Our machine tools still have their slideways and screws oiled by hand, and missed rounds cost us worn guides.
We want an electric automatic lubrication pump with its own oil tank and timer, to hang on the machine.

1. Volume is 4,000 a year. Aim for a made cost under 70 euro, assembled and tested.
2. It hangs level on two M6 bolts, 250 mm apart on one line. Spacing on our machines is out by up to 3 mm.
3. It fits within 310 mm wide, 190 mm deep and 280 mm high, and weighs no more than 8.5 kg filled.
4. It pumps mineral oil of grade 46 to 68, in shops at 10 to 40 C, and delivers at least 130 cm3/min at 12 bar into a 6 mm tube.
5. The line feeds flow restrictors, which let its pressure fall after each shot. The line must stay full between shots.
6. The pressure limit can be set from 6 to 18 bar and leaves the works at 15. A blocked line never sees more than 25 bar. Pressure is read from the front.
7. The operator sets run time (5 s to 10 min) and rest time (2 min to 12 h) without tools, and sees both.
8. One fill lasts 80 running hours at 40 cm3 an hour. The level is seen from the front. At least 8 hours before the oil runs out, the pump sounds a warning and closes a contact for the machine.
9. It is filled from a can with a 25 mm spout, and the cap cannot get lost.
10. Supply is 230 V, 50 Hz, with at most 50 W drawn. The electrics withstand coolant splash to IP54.
11. The suction filter is cleaned twice a year with the unit on the machine and the pump unopened.

## Design

**What the oil and the wall ask for**

Eighty hours at 40 cm3 is 3.2 L of usable oil, and the 8 hour warning needs 0.32 L of that still in reach of the pump. The flow is small and the pressure modest: 130 cm3/min at 12 bar is under 3 W in the oil. Space, leakage, splash and cost are therefore harder than power. The wall carries 7.5 kg filled, or 74 N, on two bolts.

**One plate carries everything**

I could hang the unit by its tank, but then motor and pump would load a plastic moulding, and the tank could not come off for cleaning. Instead a steel cover plate, 276 x 162 mm, turns up at the rear into a flange for the bolts. Motor and controls stand on it, the pump hangs below, and the tank is only a vessel that hangs from it by six screws.

With the weight at mid-plate, 81 mm from the wall, the bend sees 74 x 81 = 6.0 N m. If only 40 mm of bend beside each bolt works, 2.5 mm sheet has a section modulus of 83 mm3 and carries 72 MPa, against 355 MPa yield. Sheet of 1.5 mm would sag 4.6 times as much. Slots of 19 x 7 mm take up the bolt spacing; round 7 mm holes would give only 1 mm in all.

**The pump goes down into the oil**

A pump between motor and plate would be easy to reach, but its 62 mm stack on top of the 165 mm to the plate and the 73 mm motor makes 300 mm, so the tank would have to lose 20 mm of depth. The pump would also have to lift its oil. So the pump hangs near the tank floor on a die-cast aluminium column 90 mm long, with its inlet 5.5 mm above the floor.

**Gears at motor speed**

A piston of 10 mm bore and stroke moves 0.79 cm3, so 200 cm3/min takes about 255 strokes a minute and a reduction gear of about 5:1. A gear pump runs straight off a four-pole motor at 1,350 rpm. Two gears of 18 teeth, module 0.8 and 3 mm width move 0.19 cm3 a turn, or 257 cm3/min before slip. I estimate 160 to 210 cm3/min at 15 bar.

Slip is decided by gaps. The gear plate is 3.04 mm thick for gears of 3.00; doubling that 0.04 mm would multiply leakage over the faces by eight. Tip clearance is 0.06 mm a side, and shaft, hub and dowel play may use half of it. Gears are case-hardened 16MnCr5. The body and end plate are cast iron, in which the 6 mm shaft runs directly, wetted by the oil. Pressure pushes each gear sideways with about 1.5 MPa x 15.8 x 3 = 71 N, which is under 2 MPa even if the drive shaft's shorter bore takes it all.

**Motor and coupling**

The ideal torque at 15 bar is 1.5 MPa x 190 mm3 / 2π = 0.045 N m. I allow 0.08 N m for friction, which is 11 W at the shaft. A shaded-pole motor at about 20% efficiency would draw 57 W and break the limit. A capacitor motor at about 40% needs 28 W, so I buy a 30 W stator and rotor and build them into a die-cast housing on two 626 bearings.

One long shaft would force two ball bearings and two pump bores into a single line. I split it with a loose slotted coupling, whose vee mouth turns the motor's cross pin into the slot as the pump is offered up.

**Keeping the line full and the pressure bounded**

The delivery port holds a 5 mm ball on a 3 mm seat under a light spring. It opens in flow and shuts when the motor stops, so the riser cannot drain back. The restrictors relieve the line themselves, so I leave out an unloading valve.

A second ball, also on a 3 mm seat, limits the pressure: 1.5 MPa x 7.07 mm2 = 10.6 N of spring. A screw of 1 mm pitch moves it from about 5 to 21 bar in 2.5 turns, which asks for a spring of about 4.5 N/mm. Surplus oil falls back into the tank. A 6 x 1 mm copper riser leads to a brass tee above the plate, with the outlet and a gauge reading to 40 bar.

**A tank you can see through**

A 1 mm steel tank would weigh about 0.8 kg more than a 3 mm plastic one. That leaves only 0.2 kg below the mass limit, and it would still need a sight glass. Bonded clear sheet needs no mould but costs hand work on every tank. A 30,000 euro mould spread over five years adds 1.50 euro each, so the cost aim decides for moulding, in clear SAN, which withstands mineral oil.

The tank holds about 4.1 L to the upper line and 3.8 L between the lines, with the pump immersed. The float's lower stop is 28 mm above the tank's feet and the low line is at 14 mm. That slice is about 0.44 L, or 11 hours.

**Keeping splash out**

Controls sit in a box of flame-retardant ABS beside the motor. Separate sealed buttons would each need their own opening. I put two three-digit displays and three keys behind one unbroken film. Foam gaskets under lid and floor are squeezed 30%. A ringed gland takes the cable, and a membrane covers the sounder's port.

**How the pieces are made**

At 4,000 a year, moulds and dies pay for the tank, box, lid, motor housing, end shield, column and cap. These get about 1 degree of draft and fairly even walls, and the motor and pump castings get machined registers. The plate is laser cut and bent. Each pump plate gets its bores and dowel holes in one set-up and is ground flat. Gears are hobbed, hardened and ground. Brass fittings are cut from bar, and gaskets and panel are die cut. Bearings, seal, balls, gauge, float switch, tube nuts and sleeves, displays and fasteners are bought.

**Order of assembly**

The pump is built downward from its body, screwed shut and turned by hand. Then come its screen and circlip, valves, coupling, column and riser. The motor is closed with two screws of its own, so it can be run alone. The filler neck is staked into the plate and the tee drawn down by its union. Motor goes on from above, pump from below, and four screws clamp both. Gauge, float switch, box, boards and wiring follow, then the lid. Tank, strainer, cap and chain come last.

**Check against the brief**

1. Cost: not costed; parts, labour and testing must be priced against the 70 euro before moulds are ordered.
2. Bolts: met; each slot gives an M6 bolt 6.5 mm either way, against 3 mm asked. The cable gland stands in front of the left bolt, which needs a spanner from the side; the right one can be reached with a slim socket between gauge and tee.
3. Size and mass: met, at 277 x 170 x 246 mm over the chain and lid screws, and 7.5 kg, against 310 x 190 x 280 mm and 8.5 kg.
4. Delivery: to be tested, with grade 46 oil at 40 C as the worst case; I expect 160 cm3/min or more. Motor margin is thin, so the drag of grade 68 oil at 10 C must be worked out against the 0.08 N m allowed, and starting tested too. So must the motor's heat at 40 C, with 10 minute runs and 2 minute rests, against its 100 C cutout.
5. Line stays full: to be tested for leakage past the ball. Piston metering units will not work with this pump, because nothing in it unloads the line.
6. Pressure: to be tested. By calculation the range is about 5 to 21 bar, and about 23 bar if the screw is forced to the end of its thread, which leaves little margin below 25; the spring's tolerance must be worked out, and the thread cut shorter if it can pass that. Each spring is set on test. The screw sits in the oil, so a new setting means taking the tank off; I have to ask the buyer if that will do. The gauge faces forward. A broken line raises no alarm, as there is no pressure switch; whether to add one is his choice too.
7. Times: to be tested with the control program; three digits give 1 to 999 s and 1 to 999 min.
8. Oil: met for quantity and level, with 3.8 L or over 90 hours against 80. The float is down at least 11 hours before the low line; sounder and contact are to be tested.
9. Filling: met; the strainer is 27 mm wide at its narrowest for the 25 mm spout, and the cap is chained.
10. Power: 35 W expected, to be tested, as is IP54.
11. Filter: open; the screen drops out behind a circlip, but the tank must come off first, which takes about 155 mm of free space below. That makes 401 mm of height against the 280 mm given, so the buyer must say whether it is there.

design.py (build123d, millimetres) builds the pieces and their assembly, and ends with product, the parts list, where each made piece names the folder of its shop programs. Its other words: bodies: what moves as one, the first standing still; joins: how the copies of a body hold; joints: a tree, each at 0 in the pose drawn; after: joints that move first; holds_by: the pair that keeps a setting, or hand, or load; stops: copies that meet at the end of a range; couples: gears, screws, belts and cables; springs: their two ends; cables: drawn only; order: each copy with the way it comes from, and how far; show: about six seconds of the product at work; stands: false if it is held, hung or bolted down; mounted: what a wall, door or bench holds; comes_out: pulls right out; along: threaded on before the wire is fixed; in_place: wound, tied or threaded where it sits; yearly: how many are made in a year; spec: the ratings, loads, sizes and flows of such a product; harnesses: wires and cables with their ends, holds and runs, cut to length; fills: oil, gas, sand, potting or vacuum in a vessel, not drawn. Part 1 of 3:

FILE: design.py
"""Electric automatic lubrication pump: 4 L tank, spur gear pump, digital timer."""
import math

from build123d import *


DRAFT, CORNER_R = 1, 0.8  # of moulded and die-cast pieces
SLOPE = math.tan(math.radians(DRAFT))
POINT = math.tan(math.radians(31))  # height of a 118 degree drill point for each mm of radius
UP = (Align.CENTER, Align.CENTER, Align.MIN)
DOWN = (Align.CENTER, Align.CENTER, Align.MAX)
M3_CLEAR, M4_CLEAR, M5_CLEAR = 3.4, 4.5, 5.8
SQUEEZE = 0.2  # of the flat rubber gaskets
LIGHT, SNUG, TIGHT, SHRINK = 0.004, 0.008, 0.016, 0.09  # interference of bearings, dowels, idler pin and rotor, stator
LEAD_IN = 0.5  # chamfer at the mouth of a seat
WASHER_T = 1.2  # M4 spring lock washer
RELIEF_W, RELIEF_DEPTH = 1.5, 0.7  # thread relief; its depth in pitches

# Cover plate
PLATE_L, PLATE_T, PLATE_R = 276, 2.5, 5
PLATE_FRONT, PLATE_BACK, PLATE_TOP = -79, 83, 165
PLATE_Z = PLATE_TOP - PLATE_T
FLANGE_H, BEND_R = 38, 2.5
SLOT_PITCH, SLOT_L, SLOT_W, SLOT_H = 250, 19, 7, 29.5  # for two M6 wall bolts
CLINCH_D, CLINCH_SHANK, CLINCH_H = 7.9, 5.4, 2  # M4 self-clinching nut

# Reservoir
TANK_L, TANK_W, TANK_WALL = 268, 144, 3
GASKET_T, GASKET_GAP, GASKET_LAP = 3, 2, 1  # closed-cell nitrile foam
INSERT_FLANGE = 8  # the flanges of the inserts bear on the plate and set the gap
TANK_TOP = PLATE_Z - GASKET_GAP
NOTCH, RECESS_W, RIM_W, RIM_H, RIM_R = 10, 13, 1.2, 6, 6
BOSS_D, BOSS_H, INSERT_D, INSERT_L = 13, 15, 6.4, 8
LEVELS, LEVEL_SPANS, MARK_W, MARK_DEPTH = (14, 130), [(-108, -40), (20, 108)], 1.5, 0.2  # lines for the lowest and highest oil level
FOOT_D, FOOT_H, FOOT_PITCH, GATE_D = 12, 1.5, (172, 86), 16
TANK_SCREWS = [(x, y) for y in (-67, 67) for x in (-127, 0, 127)]
ANCHOR = TANK_SCREWS[2]

# Filler
FILLER = (97, -38)
CAP_D, CAP_BAND_D, CAP_H, CAP_BAND, CAP_DOME, CAP_WALL = 48, 47, 17.5, 6, 2, 2.5
CAP_RIBS, CAP_RIB, CAP_GASKET_T = 84, 0.7, 1.5
CAP_Z = PLATE_TOP + CAP_GASKET_T - SQUEEZE
CAP_TOP = CAP_H + CAP_DOME
NECK_D, NECK_PITCH, NECK_H, NECK_BORE, NECK_SKIRT = 40, 1.5, 11, 34, 37  # M40 x 1.5
CAP_BORE, CAP_BORE_H, NECK_FLARE, NECK_LUG_D, BASKET_H = NECK_D - NECK_PITCH, 13.5, 1, 2.5, 28
POST_D, POST_H, POST_EYE, POST_EYE_Z = 6, 7, 2.5, 4
VENT_D, VENT_L = 1.5, 9  # the tank breathes through the post and its eye
POST_PIN, POST_HOLE, POST_END, CLIP_D, CLIP_Z, CLIP_W = 4, 4.3, -5, 3.2, -2.8, 0.7  # groove for a 3.2 E-clip
ANCHOR_D, ANCHOR_H, ANCHOR_EYE_Z, ANCHOR_L = 7, 8, 5, 10
RING_R, RING_WIRE, BEAD_D, BEAD_PITCH, BEAD_LINK = 6.5, 1.2, 3.6, 5.6, 0.9
EYE_D, CUP_AT = 2.2, 4.2
CAP_RING_WAY, ANCHOR_RING_WAY, EYE_WAY = -90, -40, 235

# Control box
BOX = (-54.5, -3.5)
BOX_L, BOX_W, BOX_H, BOX_R, BOX_WALL, LID_H = 108, 105, 40, 4, 3, 38
LIP_W, LIP_H, LIP_PLAY = 1.4, 2, 0.15
FOAM_T, FOAM_GAP, FOAM_W = 2, 1.4, 3  # gaskets of lid and floor: closed-cell nitrile foam, free and fitted
FLOOR_HOLE, FLOOR_GASKET, FLOOR_GASKET_AT = 19, (25, 56, 3), (-39.5, -22)  # the holes pass a 13 mm socket
LID_SCREWS = [(s * (BOX_L / 2 - 6.5), s * (BOX_W / 2 - 6.5)) for s in (-1, 1)]
LID_INSERT_D, POST_R = 5, 5
PANEL_L, PANEL_H, PANEL_T, PANEL_Z, PANEL_PLAY, FILM_T, BEZEL = 94, 35, 1, 19.5, 0.5, 0.2, 3
BEZEL_Y = -BOX_W / 2 - BEZEL
POCKET_L, POCKET_H, POCKET_DEPTH, POCKET_WALL = 80, 30, 10.5, 2
DISPLAY_L, DISPLAY_H, DISPLAY_T = 22.5, 10, 6
DISPLAYS = [(-18, 7), (-18, -7)]
KEYS, KEY_D, KEY_H, KEY_STROKE = [(2, 7), (16, 7), (9, -7)], 9, 6, 0.25
PCB_T, PCB_HOLE, PILOT_D = 1.6, 3.2, 2.3
FRONT_PCB, FRONT_PCB_SCREWS, FRONT_PLUG = (78, 28), [(-34.5, 0), (34.5, 0)], (26, 8)
FRONT_PCB_Y = BEZEL_Y - PANEL_T + DISPLAY_T + PCB_T
POWER_PCB, POWER_PCB_AT, POWER_PCB_NOTCH = (74, 80), (8, 1, 12), (18, 14)
POWER_PCB_SCREWS = [(-32.5, -35.5), (32.5, -35.5), (-32.5, 35.5), (32.5, 8)]
BOX_SCREWS = [(x, y) for x in (-14, 34) for y in (-22, 22)]
GLAND_Y, GLAND_Z, GLAND_D, GLAND_THREAD, GLAND_L, CORD_D = 18, 23, 16, 8, 23, 7  # M16 x 1.5 cable gland
GLAND_RING, GLAND_RING_D = 1, 19  # its sealing ring, let into the wall
SOUND_AT, SOUND_D, MEMBRANE_D, MEMBRANE_T = (-24, 27), 6, 12, 0.3  # port beside the buzzer, shut by a membrane
EARTH, NUT_H, RING_T = (-94, -10), 3.2, 0.8  # M4 clinch stud; each earth ring lies between two nuts
EARTH_STEP = NUT_H + RING_T + WASHER_T
LEAD_Z, LEAD_D, LEAD_BORE = 182, 8, 5  # motor leads

# Float switch
FLOAT_AT, FLOAT_D, FLOAT_H, FLOAT_Z, FLOAT_STROKE, STEM_D, FLOAT_THREAD = (-94, -35), 23, 22, 28, 12, 8, 9
FLOAT_SEAL_T = 1
STEM_L = PLATE_Z - FLOAT_SEAL_T + SQUEEZE - FLOAT_Z

# Motor; heights count from the top of the cover plate
MOTOR = (46, 28)
MOTOR_SQ, MOTOR_SQ_R, MOTOR_SCREW_PITCH = 74, 8, 60
SHIELD_T, HOUSING_FLANGE = 3, 5
HOUSING_D, HOUSING_H, HOUSING_STEP, HOUSING_WALL = 72, 70, 61, 3
LUG_W, LUG_OUT, LUG_H, LUG_SCOOP, LUG_WAYS, PRISE_X = 10, 39.5, 19, 11, (-60, 120, -120, 60), -18
SHIELD_PCD, SHIELD_TAP, SINK_D, SUNK_HEAD = 73, (8, 9), 7, 6.7  # two countersunk M3 screws into the lugs shut the motor
STATOR_D, STATOR_Z, STATOR_H, ROTOR_D, WINDING_D, WINDING_H = 64, 22, 25, 34, 56, 10
SET_SCREW_D, SET_SCREW_L, SET_SCREW_Z = 3, 4, STATOR_Z + STATOR_H / 2  # keeps the stator when the housing is hot
HOUSING_REGISTER, COLUMN_REGISTER, SPIGOT_H, SPIGOT_PLAY = 66, 47.5, 3, 0.05
BEARING_D, BEARING_W, BEARING_Z, WAVE_H, HUB_D, HUB_HOLE = 19, 6, (1, 60), 1, 25, 15  # 626 bearings
SHAFT_D, ROTOR_SEAT, SHAFT_END, SHAFT_EASE = 6, 9, -20, 0.1  # eased where bearing and rotor pass

# Gear pump; heights count from the floor
PUMP_D, PUMP_Z, RETAINER_H, END_PLATE_H, BODY_H = 50, 10, 8, 15, 36
MODULE, TEETH, GEAR_W, END_PLAY, TIP_PLAY, BACKLASH = 0.8, 18, 3, 0.04, 0.12, 0.06  # 190 mm3 a turn
CENTRES = MODULE * TEETH
GEAR_D = MODULE * (TEETH + 2) - 0.2  # the tips are ground after hardening
IDLER = (-CENTRES, 0)
GEAR_Z = PUMP_Z + RETAINER_H + END_PLATE_H
BODY_Z = GEAR_Z + GEAR_W + END_PLAY
BODY_TOP = BODY_Z + BODY_H
RUN_PLAY, HUB_PLAY, IDLER_PLAY = 0.03, 0.01, 0.04  # with the dowels' play they take half of the tip play
PIN_D, PIN_L, DRIVE_PIN_L, PIN_PLAY = 2, 10, 8, 0.1
PUMP_SCREWS = [(x, y) for x in (-14.5, 14.5) for y in (-13, 13)]
DOWELS, DOWEL_D, DOWEL_SLIP, DOWEL_L, DOWEL_IN = [(3, -20), (6, 19)], 3, 3.02, 24, 8
IDLER_PIN_L, IDLER_PIN_IN, IDLER_POCKET = 16, 12, (6.5, 2)  # the pin's chamfer lies beyond the gear, in the end plate
TRAP_W, TRAP_DEPTH, TRAP_LAND, TRAP_END = 2.5, 0.6, 2.2, 7  # grooves that free the oil trapped between the teeth
FOOT_BORE_L, FOOT_VENT = 8, 2.5  # the drive shaft stands on the floor of its bore in the end plate
GALLERY_Y, GALLERY_H, SEAT_D, PASSAGE_D = -14, 20, 3, 4
SUCTION, SUCTION_D, DRAIN, DRAIN_D = (-CENTRES / 2, 8), 5, (-5, 4), 2.5
PLENUM_D, PLENUM_H, SCREEN_D, SCREEN_T, SCREEN_SEAT, THROAT_D = 27, 3, 27.8, 1, 28, 25
CIRCLIP_Z, CIRCLIP_T, CIRCLIP_GROOVE, CIRCLIP_GROOVE_W = 2.5, 1.2, 29.4, 1.3  # DIN 472 28 x 1.2; the screen comes out downward
SEAL_D, SEAL_W, BODY_REGISTER, BODY_REGISTER_H = 16, 7, 22, 2  # 6 x 16 x 7 lip seal
COLUMN_D, COLUMN_WALL, COLUMN_END, COLUMN_PCD = 48, 2.5, 4, 32
COLUMN_H = PLATE_Z - BODY_TOP
COLUMN_WIDE = COLUMN_D + 2 * SLOPE * COLUMN_H
COUPLING_D, COUPLING_BORE, COUPLING_L, COUPLING_Z = 10, 6.2, 28, 130
COUPLING_PIN, COUPLING_SLOT, COUPLING_GAP, COUPLING_MOUTH, SLOT_SPARE = 6, 12, 2.2, 9.5, 4  # the vee turns the motor's pin into the slot
DRIVE_SHAFT_Z, DRIVE_SHAFT_L = GEAR_Z - FOOT_BORE_L, 118

# Valves and fittings; lengths count outward from the face that each is screwed against.
# The pump feeds resistance metering units, through which the line loses its pressure after each shot.
HEX, PORT_D, PORT_PITCH, STUD_L = 14, 10, 1, 8  # M10 x 1 studs as DIN 3852, sealed and locked with thread sealant
BALL_D, CHECK_LIFT, RELIEF_LIFT, BALL_BORE = 5, 1, 1.5, 6
BALL_Z = math.sqrt(BALL_D**2 - SEAT_D**2) / 2
RELIEF_D, RELIEF_L, RELIEF_HEX_L, ADJUSTER_D, ADJUSTER_Z, ADJUSTER_L = 12, 19, 6, 8, 11, 15
RELIEF_SPRING, CHECK_SPRING = (5.5, 0.7), (4, 0.3)  # outside diameter and wire
FITTING_L, NOSE_D, NOSE_L, NOSE_BORE, NOSE_BORE_L = 16, 7.5, 4, 4.2, 8
CHECK_SEAT = -STUD_L - NOSE_L - math.sqrt(BALL_D**2 - NOSE_BORE**2) / 2 - CHECK_LIFT - BALL_Z
TUBE_D, TUBE_WALL, TUBE_BEND, TUBE_LEAN, RISER_OUT = 6, 1, 15, 30, 46  # the nuts slide back clear of their threads
SOCKET_D, TUBE_THREAD, TUBE_DRILL, SOCKET_L = 6.1, 7.5, 9, 13  # M10 x 1 compression port for 6 mm tube
CONE_D, CONE_ANGLE = 8.2, 60  # seat, sleeve and nut have the same cone
CONE_RUN = 0.5 / math.tan(math.radians(CONE_ANGLE / 2))  # length for each mm of diameter
CONE_TOP = TUBE_DRILL + POINT * (PORT_D - PORT_PITCH - CONE_D) / 2
CONE_END = CONE_TOP + CONE_RUN * (CONE_D - SOCKET_D)
SLEEVE_D, SLEEVE_END, SLEEVE_L = 8, 6.4, 6
SLEEVE_CONE, SLEEVE_IN = CONE_RUN * (SLEEVE_D - SLEEVE_END), CONE_TOP + CONE_RUN * (CONE_D - SLEEVE_END)
NUT_HEX, NUT_THREAD, NUT_L, NUT_LAP = 10, 7.5, 13, 1
NUT_IN = SLEEVE_IN - SLEEVE_L + NUT_LAP
TEE, TEE_SQ, TEE_H, BRANCH_Z, BRANCH_X = (110, 43), 13, 29, 14.5, 16
TEE_PIN, TEE_PIN_L, TEE_PIN_IN = (-4.6, 4.6), 6, 4  # a spring pin into the plate aims the outlet and takes the spanner's torque
UNION_D, UNION_STUD = 8, PLATE_T + 7  # M8 x 1, sealed and locked with thread sealant
GAUGE_THREAD, GAUGE_PITCH, GAUGE_CORE = 9.73, 0.907, 8.8  # ISO 7-1: the taped R1/8 taper wedges in the tee's Rp1/8, and is turned on until the dial faces forward
GAUGE_STUD, GAUGE_PLANE, GAUGE_TAPER = 7.5, 4, 1 / 16  # the taper has its full size 4 from the tip
GAUGE_D, GAUGE_FRONT, GAUGE_BACK, GAUGE_C, GAUGE_GAP, SPINDLE_D = 40, 16, 9, 23, 2, 1.2
TAG_AT, TAG_W, TAG_H, TAG_T, TAG_WAY = (131, 86, 141), 33, 36, 0.5, 30


def turned(*points):
    """A solid of revolution about z from (radius, height) corners."""
    with BuildPart() as solid:
        with BuildSketch(Plane.XZ):
            Polygon(*points, align=None)
        revolve(axis=Axis.Z)
    return solid.part


def radii(profile):
    return [(d / 2, z) for d, z in profile]


def drilled(d, depth):
    """A drilled hole with its point, from z = 0 downward."""
    return turned((0, 0), (d / 2, 0), (d / 2, -depth), (0, -depth - POINT * d / 2))


def reamed(d, depth):
    """A blind reamed hole; its drill is 0.2 smaller and goes 1 deeper."""
    r = round(d - 0.2, 1) / 2
    return turned((0, 0), (d / 2, 0), (d / 2, -depth), (r, -depth), (r, -depth - 1), (0, -depth - 1 - POINT * r))


def tapped(d, pitch, depth, drill_depth):
    r = (d - pitch) / 2
    return turned((0, 0), (d / 2, 0), (d / 2, -depth), (r, -depth), (r, -drill_depth), (0, -drill_depth - POINT * r))


def tube_port():
    """Compression port: thread for the nut, cone for the sleeve, socket for the tube."""
    with BuildPart() as port:
        add(tapped(PORT_D, PORT_PITCH, TUBE_THREAD, TUBE_DRILL))
        add(turned((0, -CONE_TOP), (CONE_D / 2, -CONE_TOP), (SOCKET_D / 2, -CONE_END), (0, -CONE_END)))
        add(drilled(SOCKET_D, SOCKET_L))
    return port.part


def stud(d, length, pitch=1):
    """A male thread from z = 0 downward, with its relief and chamfer."""
    r, root = d / 2, d / 2 - RELIEF_DEPTH * pitch
    return turned((0, 0), (root, 0), (root, -RELIEF_W), (r, -RELIEF_W), (r, r - root - length), (root, -length), (0, -length))


def hexagon(flats, height, bore=0):
    with BuildPart() as prism:
        with BuildSketch():
            RegularPolygon(flats / 2, 6, major_radius=False)
            if bore:
                Circle(bore / 2, mode=Mode.SUBTRACT)
        extrude(amount=height)
    return prism.part


def drafted(length, width, radius, z, height):
    """A rounded block that narrows by the draft from z over the signed height."""
    with BuildPart() as block:
        with BuildSketch(Plane.XY.offset(z)):
            RectangleRounded(length, width, radius)
        extrude(amount=abs(height), dir=(0, 0, math.copysign(1, height)), taper=DRAFT)
    return block.part


def tube(outside, inside, length):
    return turned((inside / 2, 0), (outside / 2, 0), (outside / 2, length), (inside / 2, length))


def toward(angle, length):
    return Vector(length, 0, 0).rotate(Axis.Z, angle)


def tank_plan(inset):
    """Outline of the reservoir at its rim, with a recess at each screw."""
    x, y, n, w = TANK_L / 2 - inset, TANK_W / 2 - inset, NOTCH, RECESS_W / 2 + inset
    front = [(-x, n - y), (n - x, n - y), (n - x, -y), (-w, -y), (-w, n - y), (w, n - y), (w, -y), (x - n, -y), (x - n, n - y), (x, n - y)]
    return front + [(-a, -b) for a, b in front]


def tank_body(inset, floor):
    with BuildPart() as body:
        with BuildSketch(Plane.XY.offset(TANK_TOP)):
            Polygon(*tank_plan(inset), align=None)
        extrude(amount=TANK_TOP - floor, dir=(0, 0, -1), taper=DRAFT)
        uprights = body.edges().filter_by(lambda e: e.bounding_box().size.Z > 1)
        hollow = uprights.filter_by(lambda e: abs(e.center().Y) < TANK_W / 2 - NOTCH and abs(e.center().X) < TANK_L / 2 - NOTCH)
        fillet([e for e in uprights if e not in hollow], 4 - inset)
        fillet([body.edges().sort_by_distance(e.center())[0] for e in hollow], 2 + inset)
    return body.part


def tank_room():
    """The inside of the reservoir, cored out round the bosses, and the seats of the inserts."""
    r, deep = INSERT_D / 2, BOSS_H - TANK_WALL
    with BuildPart() as room:
        add(drafted(TANK_L - 2 * TANK_WALL + 0.4, TANK_W - 2 * TANK_WALL + 0.4, 1, TANK_TOP, -deep))
        for x, y in TANK_SCREWS:
            with Locations((x + math.copysign(3, x) * bool(x), y + math.copysign(3, y))):
                add(drafted(BOSS_D + 6 * bool(x), BOSS_D + 6, BOSS_D / 2 - 0.5, TANK_TOP - deep, deep), mode=Mode.SUBTRACT)
        add(tank_body(TANK_WALL, FOOT_H + TANK_WALL))
        fillet(room.edges().group_by(Axis.Z)[0], CORNER_R)
        with Locations(*[(x, y, TANK_TOP) for x, y in TANK_SCREWS]):
            add(turned((0, 0), (r, 0), (r, -INSERT_L), (r - 0.3, -deep), (0, -deep)))
    return room.part


def tank_moulding():
    with BuildPart() as tank:
        add(tank_body(0, FOOT_H))
        fillet(tank.edges().group_by(Axis.Z)[0], 1.5)
        add(drafted(TANK_L + 2 * RIM_W, TANK_W + 2 * RIM_W, RIM_R, TANK_TOP, -RIM_H))
        for x, y in TANK_SCREWS:
            with Locations((x - math.copysign(1.5, x) * bool(x), y - math.copysign(1.5, y))):
                add(drafted(BOSS_D + 4.5, BOSS_D + 2, RIM_R - 1, TANK_TOP, -BOSS_H))
        add(tank_room(), mode=Mode.SUBTRACT)
        with GridLocations(*FOOT_PITCH, 2, 2):
            add(tube(FOOT_D, FOOT_D - 4, FOOT_H))
        Cone(GATE_D / 4, GATE_D / 2, FOOT_H, align=UP)
    return tank.part


def mark_floor(z):
    """How far in front of the middle the floor of a level line lies."""
    return TANK_W / 2 - SLOPE * (TANK_TOP - z) - MARK_DEPTH


def make_reservoir():
    with BuildPart() as tank:
        add(tank_moulding())
        for z in LEVELS:
            with BuildSketch(Plane.XZ.offset(mark_floor(z))):
                for left, right in LEVEL_SPANS:
                    with Locations(((left + right) / 2, z)):
                        SlotCenterToCenter(right - left, MARK_W)
            extrude(amount=2 * MARK_DEPTH, mode=Mode.SUBTRACT)
    return tank.part


def make_tank_gasket():
    with BuildPart() as gasket:
        with BuildSketch():
            RectangleRounded(TANK_L + 2 * (RIM_W + GASKET_LAP), TANK_W + 2 * (RIM_W + GASKET_LAP), RIM_R)
            Polygon(*tank_plan(TANK_WALL + GASKET_LAP), align=None, mode=Mode.SUBTRACT)
            with Locations(*TANK_SCREWS):
                Circle(INSERT_FLANGE / 2, mode=Mode.SUBTRACT)
            with Locations(MOTOR):  # clears the flange of the pump column
                Rectangle(MOTOR_SQ + 2, MOTOR_SQ + 2, mode=Mode.SUBTRACT)
        extrude(amount=GASKET_T)
    return gasket.part


def square(pitch, x=0, y=0):
    return [(x + a * pitch / 2, y + b * pitch / 2) for a in (-1, 1) for b in (-1, 1)]


PLATE_HOLES = [*[(p, M5_CLEAR) for p in TANK_SCREWS], *[(p, M4_CLEAR) for p in square(MOTOR_SCREW_PITCH, *MOTOR)],
               (MOTOR, COLUMN_REGISTER + 1), (FILLER, NECK_SKIRT + 0.5), (TEE, UNION_D + 0.5), (FLOAT_AT, STEM_D + 0.5)]
CLINCH_NUTS = [(BOX[0] + x, BOX[1] + y) for x, y in BOX_SCREWS]
TEE_PIN_AT = (TEE[0] + TEE_PIN[0], TEE[1] + TEE_PIN[1])
DRILLED_HOLES = [*[(p, CLINCH_SHANK) for p in CLINCH_NUTS], (EARTH, 4), (TEE_PIN_AT, PIN_D + 2 * PIN_PLAY)]
NECK_LUGS = [toward(90 * k, NECK_SKIRT / 2) for k in range(4)]
NECK_NOTCHES = [((FILLER[0] + p.X, FILLER[1] + p.Y), NECK_LUG_D + 0.1) for p in NECK_LUGS]


def make_cover_plate():
    with BuildPart() as plate:
        with BuildSketch(Plane.YZ) as section:
            wall, top = PLATE_BACK - PLATE_T, PLATE_T + FLANGE_H
            Polygon((PLATE_FRONT, 0), (PLATE_BACK, 0), (PLATE_BACK, top), (wall, top), (wall, PLATE_T), (PLATE_FRONT, PLATE_T), align=None)
            fillet(section.vertices().sort_by_distance((PLATE_BACK, 0))[0], BEND_R + PLATE_T)
            fillet(section.vertices().sort_by_distance((wall, PLATE_T))[0], BEND_R)
        extrude(amount=PLATE_L / 2, both=True)
        fillet(plate.edges().filter_by(Axis.Z).group_by(Axis.Y)[0] + plate.edges().filter_by(Axis.Y).group_by(Axis.Z)[-1], PLATE_R)
        with BuildSketch(Plane.XZ.offset(-PLATE_BACK)):
            with Locations((-SLOT_PITCH / 2, PLATE_T + SLOT_H), (SLOT_PITCH / 2, PLATE_T + SLOT_H)):
                SlotOverall(SLOT_L, SLOT_W)
        extrude(amount=PLATE_T, mode=Mode.SUBTRACT)
        with BuildSketch():
            for place, d in PLATE_HOLES + DRILLED_HOLES + NECK_NOTCHES:
                with Locations(place):
                    Circle(d / 2)
        extrude(amount=PLATE_T, mode=Mode.SUBTRACT)
    return plate.part


def make_filler_neck():
    bore, skirt, r, flare = NECK_BORE / 2, NECK_SKIRT / 2, NECK_D / 2, -PLATE_T - NECK_FLARE
    with BuildPart() as neck:
        add(turned((bore, NECK_H), (r - 1, NECK_H), (r, NECK_H - 1), (r, 0), (skirt, 0), (skirt, -PLATE_T), (r, -PLATE_T), (r, flare), (bore, flare)))
        with Locations(*NECK_LUGS):  # staked into notches of the plate, they take the torque of the cap
            Cylinder(NECK_LUG_D / 2, PLATE_T, align=DOWN)
    return neck.part


def make_cap_gasket():
    return tube(CAP_BAND_D, NECK_D, CAP_GASKET_T)


def make_filler_cap():
    r, band, bore = CAP_D / 2, CAP_BAND_D / 2, CAP_BORE / 2
    with BuildPart() as cap:
        add(turned((0, 0), (band, 0), (band, CAP_BAND), (r, CAP_BAND), (r - 0.3, CAP_H - 0.5), (r - 1.5, CAP_H + 0.3), (POST_D, CAP_TOP), (0, CAP_TOP)))
        with BuildPart(mode=Mode.PRIVATE) as flute:
            with BuildSketch(Plane.XY.offset(CAP_BAND + 0.5)):
                Polygon((r - CAP_RIB, -0.2), (r + 0.3, -0.8), (r + 0.3, 0.8), (r - CAP_RIB, 0.2), align=None)
            extrude(amount=CAP_H, dir=(-1.5 * SLOPE, 0, 1))
        with PolarLocations(0, CAP_RIBS):
            add(flute.part, mode=Mode.SUBTRACT)
        add(turned((0, 0), (NECK_D / 2, 0), (NECK_D / 2, NECK_H), (bore, NECK_H), (bore, CAP_BORE_H), (bore - 0.6, CAP_BORE_H),
                   (bore - 1.2, CAP_H - CAP_WALL + 0.3), (POST_D, CAP_TOP - CAP_WALL), (0, CAP_TOP - CAP_WALL)), mode=Mode.SUBTRACT)
        Cylinder(POST_HOLE / 2, CAP_TOP, align=UP, mode=Mode.SUBTRACT)  # the post swivels here
    return cap.part


def make_cap_post():
    r, pin, groove = POST_D / 2, POST_PIN / 2, CLIP_D / 2
    with BuildPart() as post:
        add(turned((0, POST_H), (r - 1, POST_H), (r, POST_H - 1), (r, 0), (pin, 0), (pin, CLIP_Z), (groove, CLIP_Z),
                   (groove, CLIP_Z - CLIP_W), (pin, CLIP_Z - CLIP_W), (pin, POST_END), (0, POST_END)))
        with Locations((0, 0, POST_EYE_Z)):
            Cylinder(POST_EYE / 2, POST_D, rotation=(90, 0, 0), mode=Mode.SUBTRACT)
        with Locations(Location((0, 0, POST_END), (180, 0, 0))):
            add(drilled(VENT_D, VENT_L), mode=Mode.SUBTRACT)
    return post.part


def make_chain_anchor():
    """An M5 tank screw with an eye through its hexagon head."""
    with BuildPart() as anchor:
        add(hexagon(ANCHOR_D, ANCHOR_H))
        add(turned((0, 0), (5, 0), (5, ANCHOR_H - 2), (3, ANCHOR_H), (0, ANCHOR_H)), mode=Mode.INTERSECT)
        add(stud(5, ANCHOR_L, 0.8))
        with Locations((0, 0, ANCHOR_EYE_Z)):
            Cylinder(POST_EYE / 2, 2 * ANCHOR_D, rotation=(90, 0, 0), mode=Mode.SUBTRACT)
    return anchor.part


def box_room():
    """The inside of the control box, behind the display pocket."""
    with BuildPart() as room:
        add(drafted(BOX_L - 2 * BOX_WALL, BOX_W - 2 * BOX_WALL, BOX_R - 2, BOX_H, BOX_WALL - BOX_H))
        with Locations((-POST_R, BEZEL_Y)):  # the pocket's wall runs into the post on the left
            top = PANEL_Z + POCKET_H / 2 + POCKET_WALL
            length, depth = POCKET_L + 2 * (POCKET_WALL + POST_R) + 1.5, POCKET_DEPTH + POCKET_WALL + top * SLOPE
            add(drafted(length, 2 * depth, 2, 0, top), mode=Mode.SUBTRACT)
        add(corner_posts(BOX_H, 0), mode=Mode.SUBTRACT)
        fillet(room.edges().group_by(Axis.Z)[0], CORNER_R)
    return room.part


def corner_posts(rim, far):
    """Screw posts in two corners, growing away from the rim."""
    with BuildPart() as posts:
        with Locations(*[(x + math.copysign(POST_R, x), y + math.copysign(POST_R, y)) for x, y in LID_SCREWS]):
            add(drafted(4 * POST_R, 4 * POST_R, POST_R, far, rim - far))
    return posts.part


LIP_TOP, LIP_IN = BOX_H + LIP_H, BOX_WALL - LIP_W
POST_CORE = LIP_TOP - INSERT_L - 2


def post_hole():
    """Seat of an M4 insert, cored out from below."""
    r = LID_INSERT_D / 2
    return turned((0, 0), (r + 0.8, 0), (r + 0.3, POST_CORE), (r, POST_CORE), (r, LIP_TOP), (0, LIP_TOP))


def left_wall(y, z):
    """A place on the outside of the box's drafted left wall, with z pointing out."""
    return Pos(SLOPE * (BOX_H - z) - BOX_L / 2, y, z) * Rot(0, -90 - DRAFT, 0)


GLAND_SEAT = left_wall(GLAND_Y, GLAND_Z)
FLOOR_HOLES = [(x - BOX[0], y - BOX[1]) for x, y in (FLOAT_AT, EARTH)]
WALL_HOLES = [((-BOX_L / 2, GLAND_Y, GLAND_Z), GLAND_D + 0.2), ((BOX_L / 2, MOTOR[1] - BOX[1], LEAD_Z - PLATE_TOP), LEAD_D), ((-BOX_L / 2, *SOUND_AT), SOUND_D)]


def make_control_box():
    front = Plane((0, BEZEL_Y, PANEL_Z), (1, 0, 0), (0, -1, 0))
    board, room = BEZEL_Y - FRONT_PCB_Y, box_room()
    with BuildPart() as box:
        add(drafted(BOX_L, BOX_W, BOX_R, BOX_H, -BOX_H))
        with BuildSketch(front):  # bezel
            Rectangle(PANEL_L, PANEL_H)
        with BuildSketch(front.offset(-BEZEL), front.offset(-BEZEL - 1)):
            with Locations((0, BOX_H / 2 - PANEL_Z)):
                Rectangle(PANEL_L + 2 * BEZEL, BOX_H)
        loft(ruled=True)
        add(room, mode=Mode.SUBTRACT)
        with BuildSketch(Plane.XY.offset(BOX_H)):  # lip and posts locate the lid and press into its gasket
            RectangleRounded(BOX_L - 2 * LIP_IN, BOX_W - 2 * LIP_IN, BOX_R - 1)
        extrude(amount=LIP_H)
        extrude(room.faces().sort_by(Axis.Z)[-1], amount=LIP_H, mode=Mode.SUBTRACT)
        with Locations(FLOOR_GASKET_AT):
            add(drafted(FLOOR_GASKET[0] + 0.4, FLOOR_GASKET[1] + 0.4, FLOOR_GASKET[2], 0, FOAM_GAP), mode=Mode.SUBTRACT)
        with BuildSketch(front):
            RectangleRounded(POCKET_L + 0.4, POCKET_H, 1.5)
        extrude(amount=POCKET_DEPTH, dir=(0, 1, 0), taper=DRAFT, mode=Mode.SUBTRACT)
        with BuildSketch(front):  # coring beside the pocket
            with GridLocations(POCKET_L + 8, 0, 2, 1):
                RectangleRounded(3, POCKET_H, 1)
        extrude(amount=BEZEL + 0.5, dir=(0, 1, 0), taper=DRAFT, mode=Mode.SUBTRACT)
        with Locations(front.offset(-POCKET_DEPTH)):  # seats of the display board, and a prop behind the keys
            with Locations(*FRONT_PCB_SCREWS):
                Cone(3, 2.8, POCKET_DEPTH + board, align=UP)
                Cylinder(PILOT_D / 2, 10, mode=Mode.SUBTRACT)
            with Locations((KEYS[2][0], 0)):
                Cone(1.7, 1.5, POCKET_DEPTH + board, align=UP)
            with Locations(FRONT_PLUG):
                Box(14, 9, 4, align=DOWN, mode=Mode.SUBTRACT)
        x0, y0, z0 = POWER_PCB_AT
        with Locations(*[(x0 + x, y0 + y, BOX_WALL) for x, y in POWER_PCB_SCREWS]):
            Cone(3.2, 3, z0 - BOX_WALL, align=UP)
            Cylinder(PILOT_D / 2, z0, align=UP, mode=Mode.SUBTRACT)
        for points, d in ((BOX_SCREWS, M4_CLEAR), (FLOOR_HOLES, FLOOR_HOLE)):
            with Locations(*points):
                Cylinder(d / 2, BOX_WALL, align=UP, mode=Mode.SUBTRACT)
        with Locations(*LID_SCREWS):
            add(post_hole(), mode=Mode.SUBTRACT)
        for place, d in WALL_HOLES:
            with Locations(place):
                Cylinder(d / 2, 4 * BOX_WALL, rotation=(0, 90, 0), mode=Mode.SUBTRACT)
        with Locations(GLAND_SEAT):
            Cone(GLAND_RING_D / 2 + 1.7, GLAND_RING_D / 2 + 2, GLAND_RING, align=DOWN, mode=Mode.SUBTRACT)
    return box.part


def make_floor_gasket():
    with BuildPart() as gasket:
        with BuildSketch():
            with Locations(FLOOR_GASKET_AT):
                RectangleRounded(*FLOOR_GASKET)
            with Locations(*FLOOR_HOLES):
                Circle(FLOOR_HOLE / 2, mode=Mode.SUBTRACT)
        extrude(amount=FOAM_T)
    return gasket.part


def make_lid_gasket():
    x, y, pad = BOX_L / 2 - LIP_IN + 0.1, BOX_W / 2 - LIP_IN + 0.1, 2 * POST_R
    half = [(FOAM_W - x, y - FOAM_W), (x - pad, y - FOAM_W), (x - pad, y - pad), (x - FOAM_W, y - pad)]
    with BuildPart() as gasket:
        with BuildSketch():
            RectangleRounded(2 * x, 2 * y, BOX_R - 1)
            Polygon(*half, *[(-a, -b) for a, b in half], align=None, mode=Mode.SUBTRACT)
            with Locations(*LID_SCREWS):  # the foam closes round the screws
                Circle(1.9, mode=Mode.SUBTRACT)
        extrude(amount=FOAM_T)
    return gasket.part


def make_box_lid():
    with BuildPart() as lid:
        add(drafted(BOX_L, BOX_W, BOX_R, 0, LID_H))
        fillet(lid.edges().group_by(Axis.Z)[-1], 2.5)
        with BuildPart(mode=Mode.SUBTRACT) as room:
            add(drafted(BOX_L - 2 * BOX_WALL, BOX_W - 2 * BOX_WALL, BOX_R - 2, 0, LID_H - BOX_WALL))
            add(corner_posts(0, LID_H), mode=Mode.SUBTRACT)
            fillet(room.edges().group_by(Axis.Z)[-1], CORNER_R)
        skirt = LIP_IN - LIP_PLAY  # it seats on the box, and so sets the squeeze of the gasket in the rebate
        add(drafted(BOX_L - 2 * skirt, BOX_W - 2 * skirt, BOX_R - 1, 0, LIP_H + FOAM_GAP), mode=Mode.SUBTRACT)
        with Locations(*LID_SCREWS):
            Cone(M4_CLEAR / 2 + 0.4, M4_CLEAR / 2, LID_H, align=UP, mode=Mode.SUBTRACT)
    return lid.part


def make_front_panel():
    with BuildPart() as panel:
        with BuildSketch():
            RectangleRounded(PANEL_L, PANEL_H, 1)
            with Locations(*DISPLAYS):
                Rectangle(DISPLAY_L + 2 * PANEL_PLAY, DISPLAY_H + 2 * PANEL_PLAY, mode=Mode.SUBTRACT)
            with Locations(*KEYS):
                Circle(KEY_D / 2 + PANEL_PLAY, mode=Mode.SUBTRACT)
        extrude(amount=PANEL_T)
    return panel.part


def make_panel_film():
    """The unbroken skin of the panel: the displays are read and the keys are pressed through it."""
    with BuildPart() as film:
        with BuildSketch():
            RectangleRounded(PANEL_L, PANEL_H, 1)
        extrude(amount=FILM_T)
    return film.part


def make_display_board():
    with BuildPart() as board:
        with BuildSketch():
            Rectangle(*FRONT_PCB)
            with Locations(*FRONT_PCB_SCREWS):
                Circle(PCB_HOLE / 2, mode=Mode.SUBTRACT)
        extrude(amount=PCB_T)
    return board.part


def power_board_plan():
    x, y, (a, b) = POWER_PCB[0] / 2, POWER_PCB[1] / 2, POWER_PCB_NOTCH
    return [(-x, -y), (x, -y), (x, b), (a + 1, b), (a, b + 1), (a, y), (-x, y)]


def make_power_board():
    with BuildPart() as board:
        with BuildSketch():
            Polygon(*power_board_plan(), align=None)
            with Locations(*POWER_PCB_SCREWS):
                Circle(PCB_HOLE / 2, mode=Mode.SUBTRACT)
        extrude(amount=PCB_T)
    return board.part


def motor_flange(z, height):
    return drafted(MOTOR_SQ, MOTOR_SQ, MOTOR_SQ_R, z, height)


SHIELD_SCREWS = [tuple(toward(way, SHIELD_PCD / 2))[:2] for way in LUG_WAYS[:2]]
STATOR_LOW, STATOR_HIGH = STATOR_Z - SHIELD_T, STATOR_Z + STATOR_H - SHIELD_T
HUB_LOW, HUB_HIGH = BEARING_Z[1] - SHIELD_T, BEARING_Z[1] + BEARING_W - SHIELD_T
STATOR_BORE = [(HOUSING_REGISTER, 0), (HOUSING_REGISTER, SPIGOT_H + 1), (STATOR_D + 0.4, SPIGOT_H + 2), (STATOR_D + 0.4, STATOR_LOW - 1),
               (STATOR_D - SHRINK, STATOR_LOW), (STATOR_D - SHRINK, STATOR_HIGH)]


def housing_room():
    wall, roof, seat = STATOR_D / 2 - 1, HOUSING_H - HOUSING_WALL, BEARING_D / 2
    return turned((0, 0), *radii(STATOR_BORE), (wall, STATOR_HIGH), (wall - 0.7, roof - 1.5), (wall - 2.2, roof), (HUB_D / 2 + 1.5, roof), (HUB_D / 2 + 0.5, roof - 1),
                  (HUB_D / 2, HUB_LOW), (seat + LEAD_IN, HUB_LOW), (seat, HUB_LOW + LEAD_IN), (seat, HUB_HIGH), (HUB_HOLE / 2, HUB_HIGH),
                  (HUB_HOLE / 2 - 0.3, roof), (0, roof))


def housing_outside():
    r = HOUSING_D / 2
    step = r - SLOPE * (HOUSING_STEP - HOUSING_FLANGE)
    with BuildPart() as housing:
        add(turned((0, 0), (r + 0.8, 0), (r + 0.8, HOUSING_FLANGE), (r, HOUSING_FLANGE + 0.8), (step, HOUSING_STEP), (step - 0.5, HOUSING_STEP + 0.3),
                   (step - 0.7, HOUSING_H - 2.5), (step - 3.5, HOUSING_H), (0, HOUSING_H)))
        add(motor_flange(0, HOUSING_FLANGE))
        with BuildPart(mode=Mode.PRIVATE) as lug:  # two ribs with a scoop between them
            with Locations((LUG_OUT - 4, 0)):
                add(drafted(8, LUG_W, 1, HOUSING_FLANGE, LUG_H))
            split(bisect_by=Plane((r - 0.5, 0, LUG_H), z_dir=(1, 0, 0.7)), keep=Keep.BOTTOM)
            with Locations((LUG_OUT + 0.2, 0, LUG_SCOOP)):
                Cone(3.3, 3.8, LUG_H, align=UP, mode=Mode.SUBTRACT)
        with Locations(*[Rot(0, 0, way) for way in LUG_WAYS]):
            add(lug.part)
        with Locations((PRISE_X, -MOTOR_SQ / 2)):  # notch to prise the housing off
            add(drafted(8, 4, 1, 0, 2), mode=Mode.SUBTRACT)
    return housing.part


def make_motor_housing():
    with BuildPart() as housing:
        add(housing_outside())
        add(housing_room(), mode=Mode.SUBTRACT)
        with Locations(*square(MOTOR_SCREW_PITCH)):  # M4
            Cylinder(2, HOUSING_FLANGE, align=UP, mode=Mode.SUBTRACT)
        with Locations(*[Location((x, y, 0), (180, 0, 0)) for x, y in SHIELD_SCREWS]):
            add(tapped(3, 0.5, *SHIELD_TAP), mode=Mode.SUBTRACT)
        with Locations((-HOUSING_D / 2, 0, LEAD_Z - PLATE_TOP - SHIELD_T)):
            Cylinder(LEAD_D / 2, 12, rotation=(0, 90, 0), mode=Mode.SUBTRACT)
        with Locations((0, HOUSING_D / 2, SET_SCREW_Z - SHIELD_T)):
            Cylinder(SET_SCREW_D / 2, 12, rotation=(90, 0, 0), mode=Mode.SUBTRACT)
    return housing.part


UPPER_SPIGOT, LOWER_SPIGOT = HOUSING_REGISTER - SPIGOT_PLAY, COLUMN_REGISTER - SPIGOT_PLAY
SHIELD_TOP, SHIELD_FOOT = SHIELD_T + SPIGOT_H, -PLATE_T - SPIGOT_H
SHIELD_SEAT, SHIELD_HUB = BEARING_Z[0] - WAVE_H, BEARING_Z[0] + BEARING_W


def make_end_shield():
    upper, lower, hub, hole = UPPER_SPIGOT / 2, LOWER_SPIGOT / 2, HUB_D / 2, HUB_HOLE / 2
    with BuildPart() as shield:
        add(motor_flange(0, SHIELD_T))
        add(turned((upper - 3, SHIELD_T), (upper, SHIELD_T), (upper, SHIELD_TOP - 0.5), (upper - 0.5, SHIELD_TOP), (upper - 2.7, SHIELD_TOP)))
        add(turned((lower - 3, 0), (lower, 0), (lower, SHIELD_FOOT + 0.5), (lower - 0.5, SHIELD_FOOT), (lower - 2.6, SHIELD_FOOT)))
        add(turned((hole, -2), (hub - 1, -2), (hub + 0.3, 0), (hub + 0.3, SHIELD_T), (hub, SHIELD_HUB), (BEARING_D / 2, SHIELD_HUB),
                   (BEARING_D / 2, SHIELD_SEAT), (hole + 0.1, SHIELD_SEAT)))
        Cylinder(BEARING_D / 2, SHIELD_HUB, align=UP, mode=Mode.SUBTRACT)
        roots = shield.edges().filter_by(GeomType.CIRCLE).filter_by(lambda e: any(math.isclose(e.radius, r) for r in (upper - 3, lower - 3, hub + 0.3)))
        fillet(roots, CORNER_R)
        with Locations(*square(MOTOR_SCREW_PITCH)):
            Cylinder(M4_CLEAR / 2, SHIELD_T, align=UP, mode=Mode.SUBTRACT)
        with Locations(*SHIELD_SCREWS):
            Cylinder(M3_CLEAR / 2, SHIELD_T, align=UP, mode=Mode.SUBTRACT)
            Cone(SINK_D / 2, M3_CLEAR / 2, (SINK_D - M3_CLEAR) / 2, align=UP, mode=Mode.SUBTRACT)
    return shield.part


MOTOR_PIN_Z = COUPLING_Z + COUPLING_L - COUPLING_SLOT + SLOT_SPARE - PLATE_TOP
JOURNAL_D, ROTOR_FIT = SHAFT_D + LIGHT, ROTOR_SEAT + TIGHT
SHOULDERS, SHAFT_TOP = (BEARING_Z[0] + BEARING_W, BEARING_Z[1]), BEARING_Z[1] + BEARING_W
MOTOR_SHAFT = [(SHAFT_D - 1, SHAFT_END), (SHAFT_D - SHAFT_EASE, SHAFT_END + 0.5), (SHAFT_D - SHAFT_EASE, BEARING_Z[0] - 1), (JOURNAL_D, BEARING_Z[0]),
               (JOURNAL_D, SHOULDERS[0]), (ROTOR_SEAT - SHAFT_EASE, SHOULDERS[0]), (ROTOR_SEAT - SHAFT_EASE, STATOR_Z - 1), (ROTOR_FIT, STATOR_Z),
               (ROTOR_FIT, SHOULDERS[1]), (JOURNAL_D, SHOULDERS[1]), (JOURNAL_D, SHAFT_TOP - 0.5), (SHAFT_D - 1, SHAFT_TOP)]


def make_motor_shaft():
    with BuildPart() as shaft:
        add(turned((0, SHAFT_END), *radii(MOTOR_SHAFT), (0, MOTOR_SHAFT[-1][1])))
        with Locations((0, 0, MOTOR_PIN_Z)):
            Cylinder(PIN_D / 2, SHAFT_D, rotation=(0, 90, 0), mode=Mode.SUBTRACT)
    return shaft.part


def make_coupling():
    with BuildPart() as coupling:
        add(tube(COUPLING_D, COUPLING_BORE, COUPLING_L))
        with Locations((0, 0, COUPLING_L)):
            Box(COUPLING_D, COUPLING_GAP, COUPLING_SLOT, align=DOWN, mode=Mode.SUBTRACT)
        with BuildSketch(Plane.YZ):
            Polygon((-COUPLING_MOUTH / 2, COUPLING_L), (0, COUPLING_L - COUPLING_MOUTH / 2), (COUPLING_MOUTH / 2, COUPLING_L), align=None)
        extrude(amount=COUPLING_D, both=True, mode=Mode.SUBTRACT)
        with Locations((0, 0, COUPLING_PIN)):
            Cylinder(PIN_D / 2, COUPLING_D, rotation=(90, 0, 0), mode=Mode.SUBTRACT)
    return coupling.part


DRIVE_PIN_Z, TOP_PIN_Z = GEAR_Z + GEAR_W / 2 - DRIVE_SHAFT_Z, COUPLING_Z + COUPLING_PIN - DRIVE_SHAFT_Z
RUNNING_D = SHAFT_D - RUN_PLAY
DRIVE_SHAFT = [(RUNNING_D - 1.6, 0), (RUNNING_D, 0.8), (RUNNING_D, DRIVE_SHAFT_L - 1.6), (RUNNING_D - 1.2, DRIVE_SHAFT_L)]  # with a lead-in for the seal


def make_drive_shaft():
    with BuildPart() as shaft:
        add(turned((0, 0), *radii(DRIVE_SHAFT), (0, DRIVE_SHAFT_L)))
        with Locations((0, 0, DRIVE_PIN_Z)):
            Cylinder((PIN_D + PIN_PLAY) / 2, SHAFT_D, rotation=(0, 90, 0), mode=Mode.SUBTRACT)
        with Locations((0, 0, TOP_PIN_Z)):
            Cylinder(PIN_D / 2, SHAFT_D, rotation=(90, 0, 0), mode=Mode.SUBTRACT)
    return shaft.part


COLUMN_SCREWS = [tuple(toward(90 * k, COLUMN_PCD / 2))[:2] for k in range(4)]
COLUMN_DRAIN_D, COLUMN_DRAIN_Z, COLUMN_HOLE = 6, 9, 14
COLUMN_SPIGOT, COLUMN_FOOT, COLUMN_RECESS = BODY_REGISTER - SPIGOT_PLAY, 0.3 - BODY_REGISTER_H, COLUMN_H - SPIGOT_H - 0.5


def column_blank():
    r, spigot, top = COLUMN_D / 2, COLUMN_SPIGOT / 2, COLUMN_WIDE / 2
    with BuildPart() as column:
        add(turned((0, COLUMN_FOOT), (spigot - 0.4, COLUMN_FOOT), (spigot, COLUMN_FOOT + 0.4), (spigot, 0), (r, 0),
                   (top, COLUMN_H - COLUMN_END - 1.5), (top + 1.5, COLUMN_H - COLUMN_END), (0, COLUMN_H - COLUMN_END)))
        add(motor_flange(COLUMN_H, -COLUMN_END))
        add(turned((0, COLUMN_FOOT), (COLUMN_HOLE / 2, COLUMN_FOOT), (COLUMN_HOLE / 2 + 0.3, COLUMN_END), (r - COLUMN_WALL - 1, COLUMN_END),
                   (r - COLUMN_WALL, COLUMN_END + 1), (top - COLUMN_WALL, COLUMN_RECESS), (COLUMN_REGISTER / 2, COLUMN_RECESS),
                   (COLUMN_REGISTER / 2, COLUMN_H), (0, COLUMN_H)), mode=Mode.SUBTRACT)
    return column.part


def make_pump_column():
    with BuildPart() as column:
        add(column_blank())
        with Locations(*[(x, y, COLUMN_H) for x, y in square(MOTOR_SCREW_PITCH)], *[(x, y, COLUMN_END) for x, y in COLUMN_SCREWS]):
            Cylinder(M4_CLEAR / 2, COLUMN_END, align=DOWN, mode=Mode.SUBTRACT)
        with Locations((0, 0, COLUMN_DRAIN_Z)):
            Cylinder(COLUMN_DRAIN_D / 2, 2 * COLUMN_D, rotation=(90, 0, 0), mode=Mode.SUBTRACT)
    return column.part


DELIVERY = (-CENTRES / 2, GALLERY_Y)
PORT_TAP, RELIEF_PORT_L, CHECK_PORT_L = STUD_L + 1.5, STUD_L + 3, STUD_L + NOSE_L + 0.5
SEAL_FLOOR = BODY_REGISTER_H + LEAD_IN + SEAL_W
COLUMN_TAP, PUMP_TAP = (8.5, 10), (10, 11.5)  # depths of thread and drill


def make_pump_body():
    half = PUMP_D / 2
    with BuildPart() as body:
        Box(PUMP_D, PUMP_D, BODY_H, align=UP)
        with Locations((0, 0, BODY_H)):
            Cylinder(BODY_REGISTER / 2, BODY_REGISTER_H, align=DOWN, mode=Mode.SUBTRACT)
            Cylinder(SEAL_D / 2, SEAL_FLOOR, align=DOWN, mode=Mode.SUBTRACT)
            with Locations((0, 0, -BODY_REGISTER_H)):
                Cone(SEAL_D / 2, SEAL_D / 2 + LEAD_IN, LEAD_IN, align=DOWN, mode=Mode.SUBTRACT)
            Cylinder(SHAFT_D / 2, BODY_H, align=DOWN, mode=Mode.SUBTRACT)
            with Locations(DRAIN):  # the seal's chamber drains to the suction side
                Cylinder(DRAIN_D / 2, BODY_H, align=DOWN, mode=Mode.SUBTRACT)
            with Locations(*COLUMN_SCREWS):
                add(tapped(4, 0.7, *COLUMN_TAP), mode=Mode.SUBTRACT)
        for points, hole in ((PUMP_SCREWS, tapped(4, 0.7, *PUMP_TAP)), (DOWELS, reamed(DOWEL_D - SNUG, DOWEL_IN + 0.5)),
                             ([IDLER], reamed(SHAFT_D - TIGHT, IDLER_PIN_IN + 0.5)), ([DELIVERY], drilled(PASSAGE_D, GALLERY_H + 1))):
            with Locations(*[Location((x, y, 0), (180, 0, 0)) for x, y in points]):
                add(hole, mode=Mode.SUBTRACT)
        with Locations(Location((-half, GALLERY_Y, GALLERY_H), (0, -90, 0))):
            add(tapped(PORT_D, PORT_PITCH, PORT_TAP, RELIEF_PORT_L), mode=Mode.SUBTRACT)
        with Locations(Location((half, GALLERY_Y, GALLERY_H), (0, 90, 0))):
            add(tapped(PORT_D, PORT_PITCH, PORT_TAP, CHECK_PORT_L), mode=Mode.SUBTRACT)
            Cylinder(BALL_BORE / 2, -CHECK_SEAT, align=DOWN, mode=Mode.SUBTRACT)
            Cylinder(SEAT_D / 2, PUMP_D, align=DOWN, mode=Mode.SUBTRACT)
    return body.part


def make_gear_plate():
    with BuildPart() as plate:
        with BuildSketch():
            Circle(PUMP_D / 2)
            with Locations((0, 0), IDLER):
                Circle((GEAR_D + TIP_PLAY) / 2, mode=Mode.SUBTRACT)
            with Locations((-CENTRES / 2, 0)):  # suction and delivery pockets
                SlotCenterToCenter(-2 * GALLERY_Y, SUCTION_D, rotation=90, mode=Mode.SUBTRACT)
            with Locations(*PUMP_SCREWS):
                Circle(M4_CLEAR / 2, mode=Mode.SUBTRACT)
            with Locations(*DOWELS):
                Circle(DOWEL_SLIP / 2, mode=Mode.SUBTRACT)
        extrude(amount=GEAR_W + END_PLAY)
    return plate.part


TRAP_START = (TRAP_LAND + TRAP_W) / 2


def make_end_plate():
    with BuildPart() as plate:
        Cylinder(PUMP_D / 2, END_PLATE_H, align=UP)
        Cylinder(PLENUM_D / 2, PLENUM_H, align=UP, mode=Mode.SUBTRACT)
        for points, d in (([(0, 0)], FOOT_VENT), ([SUCTION], SUCTION_D), (PUMP_SCREWS, M4_CLEAR), (DOWELS, DOWEL_SLIP)):
            with Locations(*points):
                Cylinder(d / 2, END_PLATE_H, align=UP, mode=Mode.SUBTRACT)
        for place, d, depth in (((0, 0), SHAFT_D, FOOT_BORE_L - 0.5), ((0, 0), SHAFT_D - 0.2, FOOT_BORE_L), (IDLER, *IDLER_POCKET)):
            with Locations((*place, END_PLATE_H)):
                Cylinder(d / 2, depth, align=DOWN, mode=Mode.SUBTRACT)
        with BuildSketch(Plane.XY.offset(END_PLATE_H)):
            with Locations((-CENTRES / 2, 0)), GridLocations(0, TRAP_START + TRAP_END, 1, 2):
                SlotCenterToCenter(TRAP_END - TRAP_START, TRAP_W, rotation=90)
        extrude(amount=-TRAP_DEPTH, mode=Mode.SUBTRACT)
    return plate.part


HEAD_BORE, HEAD_DEPTH = 7.5, 4 + WASHER_T
SCREEN_SHOULDER = CIRCLIP_Z + CIRCLIP_GROOVE_W + SCREEN_T

def make_screen_retainer():
    with BuildPart() as ring:
        add(tube(PUMP_D, THROAT_D, RETAINER_H))
        Cylinder(SCREEN_SEAT / 2, SCREEN_SHOULDER, align=UP, mode=Mode.SUBTRACT)
        with Locations((0, 0, CIRCLIP_Z)):
            Cylinder(CIRCLIP_GROOVE / 2, CIRCLIP_GROOVE_W, align=UP, mode=Mode.SUBTRACT)
        with Locations(*PUMP_SCREWS):
            Cylinder(M4_CLEAR / 2, RETAINER_H, align=UP, mode=Mode.SUBTRACT)
            Cylinder(HEAD_BORE / 2, HEAD_DEPTH, align=UP, mode=Mode.SUBTRACT)
    return ring.part


def gear(bore):
    """Involute spur gear, 20 degrees, with a tooth on +x."""
    pitch, tip = CENTRES / 2, GEAR_D / 2
    base, root = pitch * math.cos(math.radians(20)), pitch - 1.25 * MODULE

    def half_tooth(r):
        involute = lambda a: math.tan(a) - a
        return math.degrees((math.pi * MODULE / 2 - BACKLASH) / CENTRES + involute(math.radians(20)) - involute(math.acos(min(1, base / r))))

    flank = [base + (tip - base) * k / 4 for k in range(5)]
    with BuildPart() as wheel:
        with BuildSketch():
            with BuildLine():
                for k in range(TEETH):
                    a, b = 360 * k / TEETH, 360 * (k + 1) / TEETH
                    for side in (-1, 1):
                        Line(toward(a + side * half_tooth(base), root), toward(a + side * half_tooth(base), base))
                        Spline(*[toward(a + side * half_tooth(r), r) for r in flank])
                    ThreePointArc(toward(a - half_tooth(tip), tip), toward(a, tip), toward(a + half_tooth(tip), tip))
                    ThreePointArc(toward(a + half_tooth(base), root), toward((a + b) / 2, root), toward(b - half_tooth(base), root))
            make_face()
            Circle(bore / 2, mode=Mode.SUBTRACT)
        extrude(amount=GEAR_W)
    return wheel.part


KEYWAY = (DRIVE_PIN_L + 2 * PIN_PLAY, PIN_D + PIN_PLAY)  # shuts the drive pin in at both ends


def make_drive_gear():
    with BuildPart() as wheel:
        add(gear(RUNNING_D + HUB_PLAY))
        Box(*KEYWAY, GEAR_W, align=UP, mode=Mode.SUBTRACT)
    return wheel.part


def make_idler_gear():
    return gear(SHAFT_D + IDLER_PLAY)


RETURN_D, RETURN_Z, ADJUSTER_TAP, ADJUSTER_BORE = 2.5, 2.5, 9, 11  # the thread ends before the screw can jam the ball shut
NOSE_HOLE, NOSE_HOLE_Z = 2, -STUD_L - NOSE_L / 2


def make_relief_body():
    with BuildPart() as body:
        add(hexagon(HEX, RELIEF_HEX_L))
        Cylinder(RELIEF_D / 2, RELIEF_L, align=UP)
        add(stud(PORT_D, STUD_L))
        with Locations((0, 0, RELIEF_L)):
            add(tapped(ADJUSTER_D, 1, ADJUSTER_TAP, ADJUSTER_BORE), mode=Mode.SUBTRACT)
        Cylinder(BALL_BORE / 2, RELIEF_L, align=UP, mode=Mode.SUBTRACT)
        Cylinder(SEAT_D / 2, STUD_L, align=DOWN, mode=Mode.SUBTRACT)
        with Locations((0, 0, RETURN_Z)):  # surplus oil falls back into the tank
            Cylinder(RETURN_D / 2, HEX, rotation=(90, 0, 0), mode=Mode.SUBTRACT)
    return body.part


ADJUSTER_NOSE, SLIT_W, SLIT_H = ADJUSTER_Z - BALL_Z - BALL_D / 2 - RELIEF_LIFT, 1.5, 2  # the nose guides the spring and stops the ball
ADJUSTER = [(3.4, -ADJUSTER_NOSE), (3.4, 0), (ADJUSTER_D - 1.4, 0), (ADJUSTER_D, 0.7), (ADJUSTER_D, ADJUSTER_L - 0.7), (ADJUSTER_D - 1.4, ADJUSTER_L)]
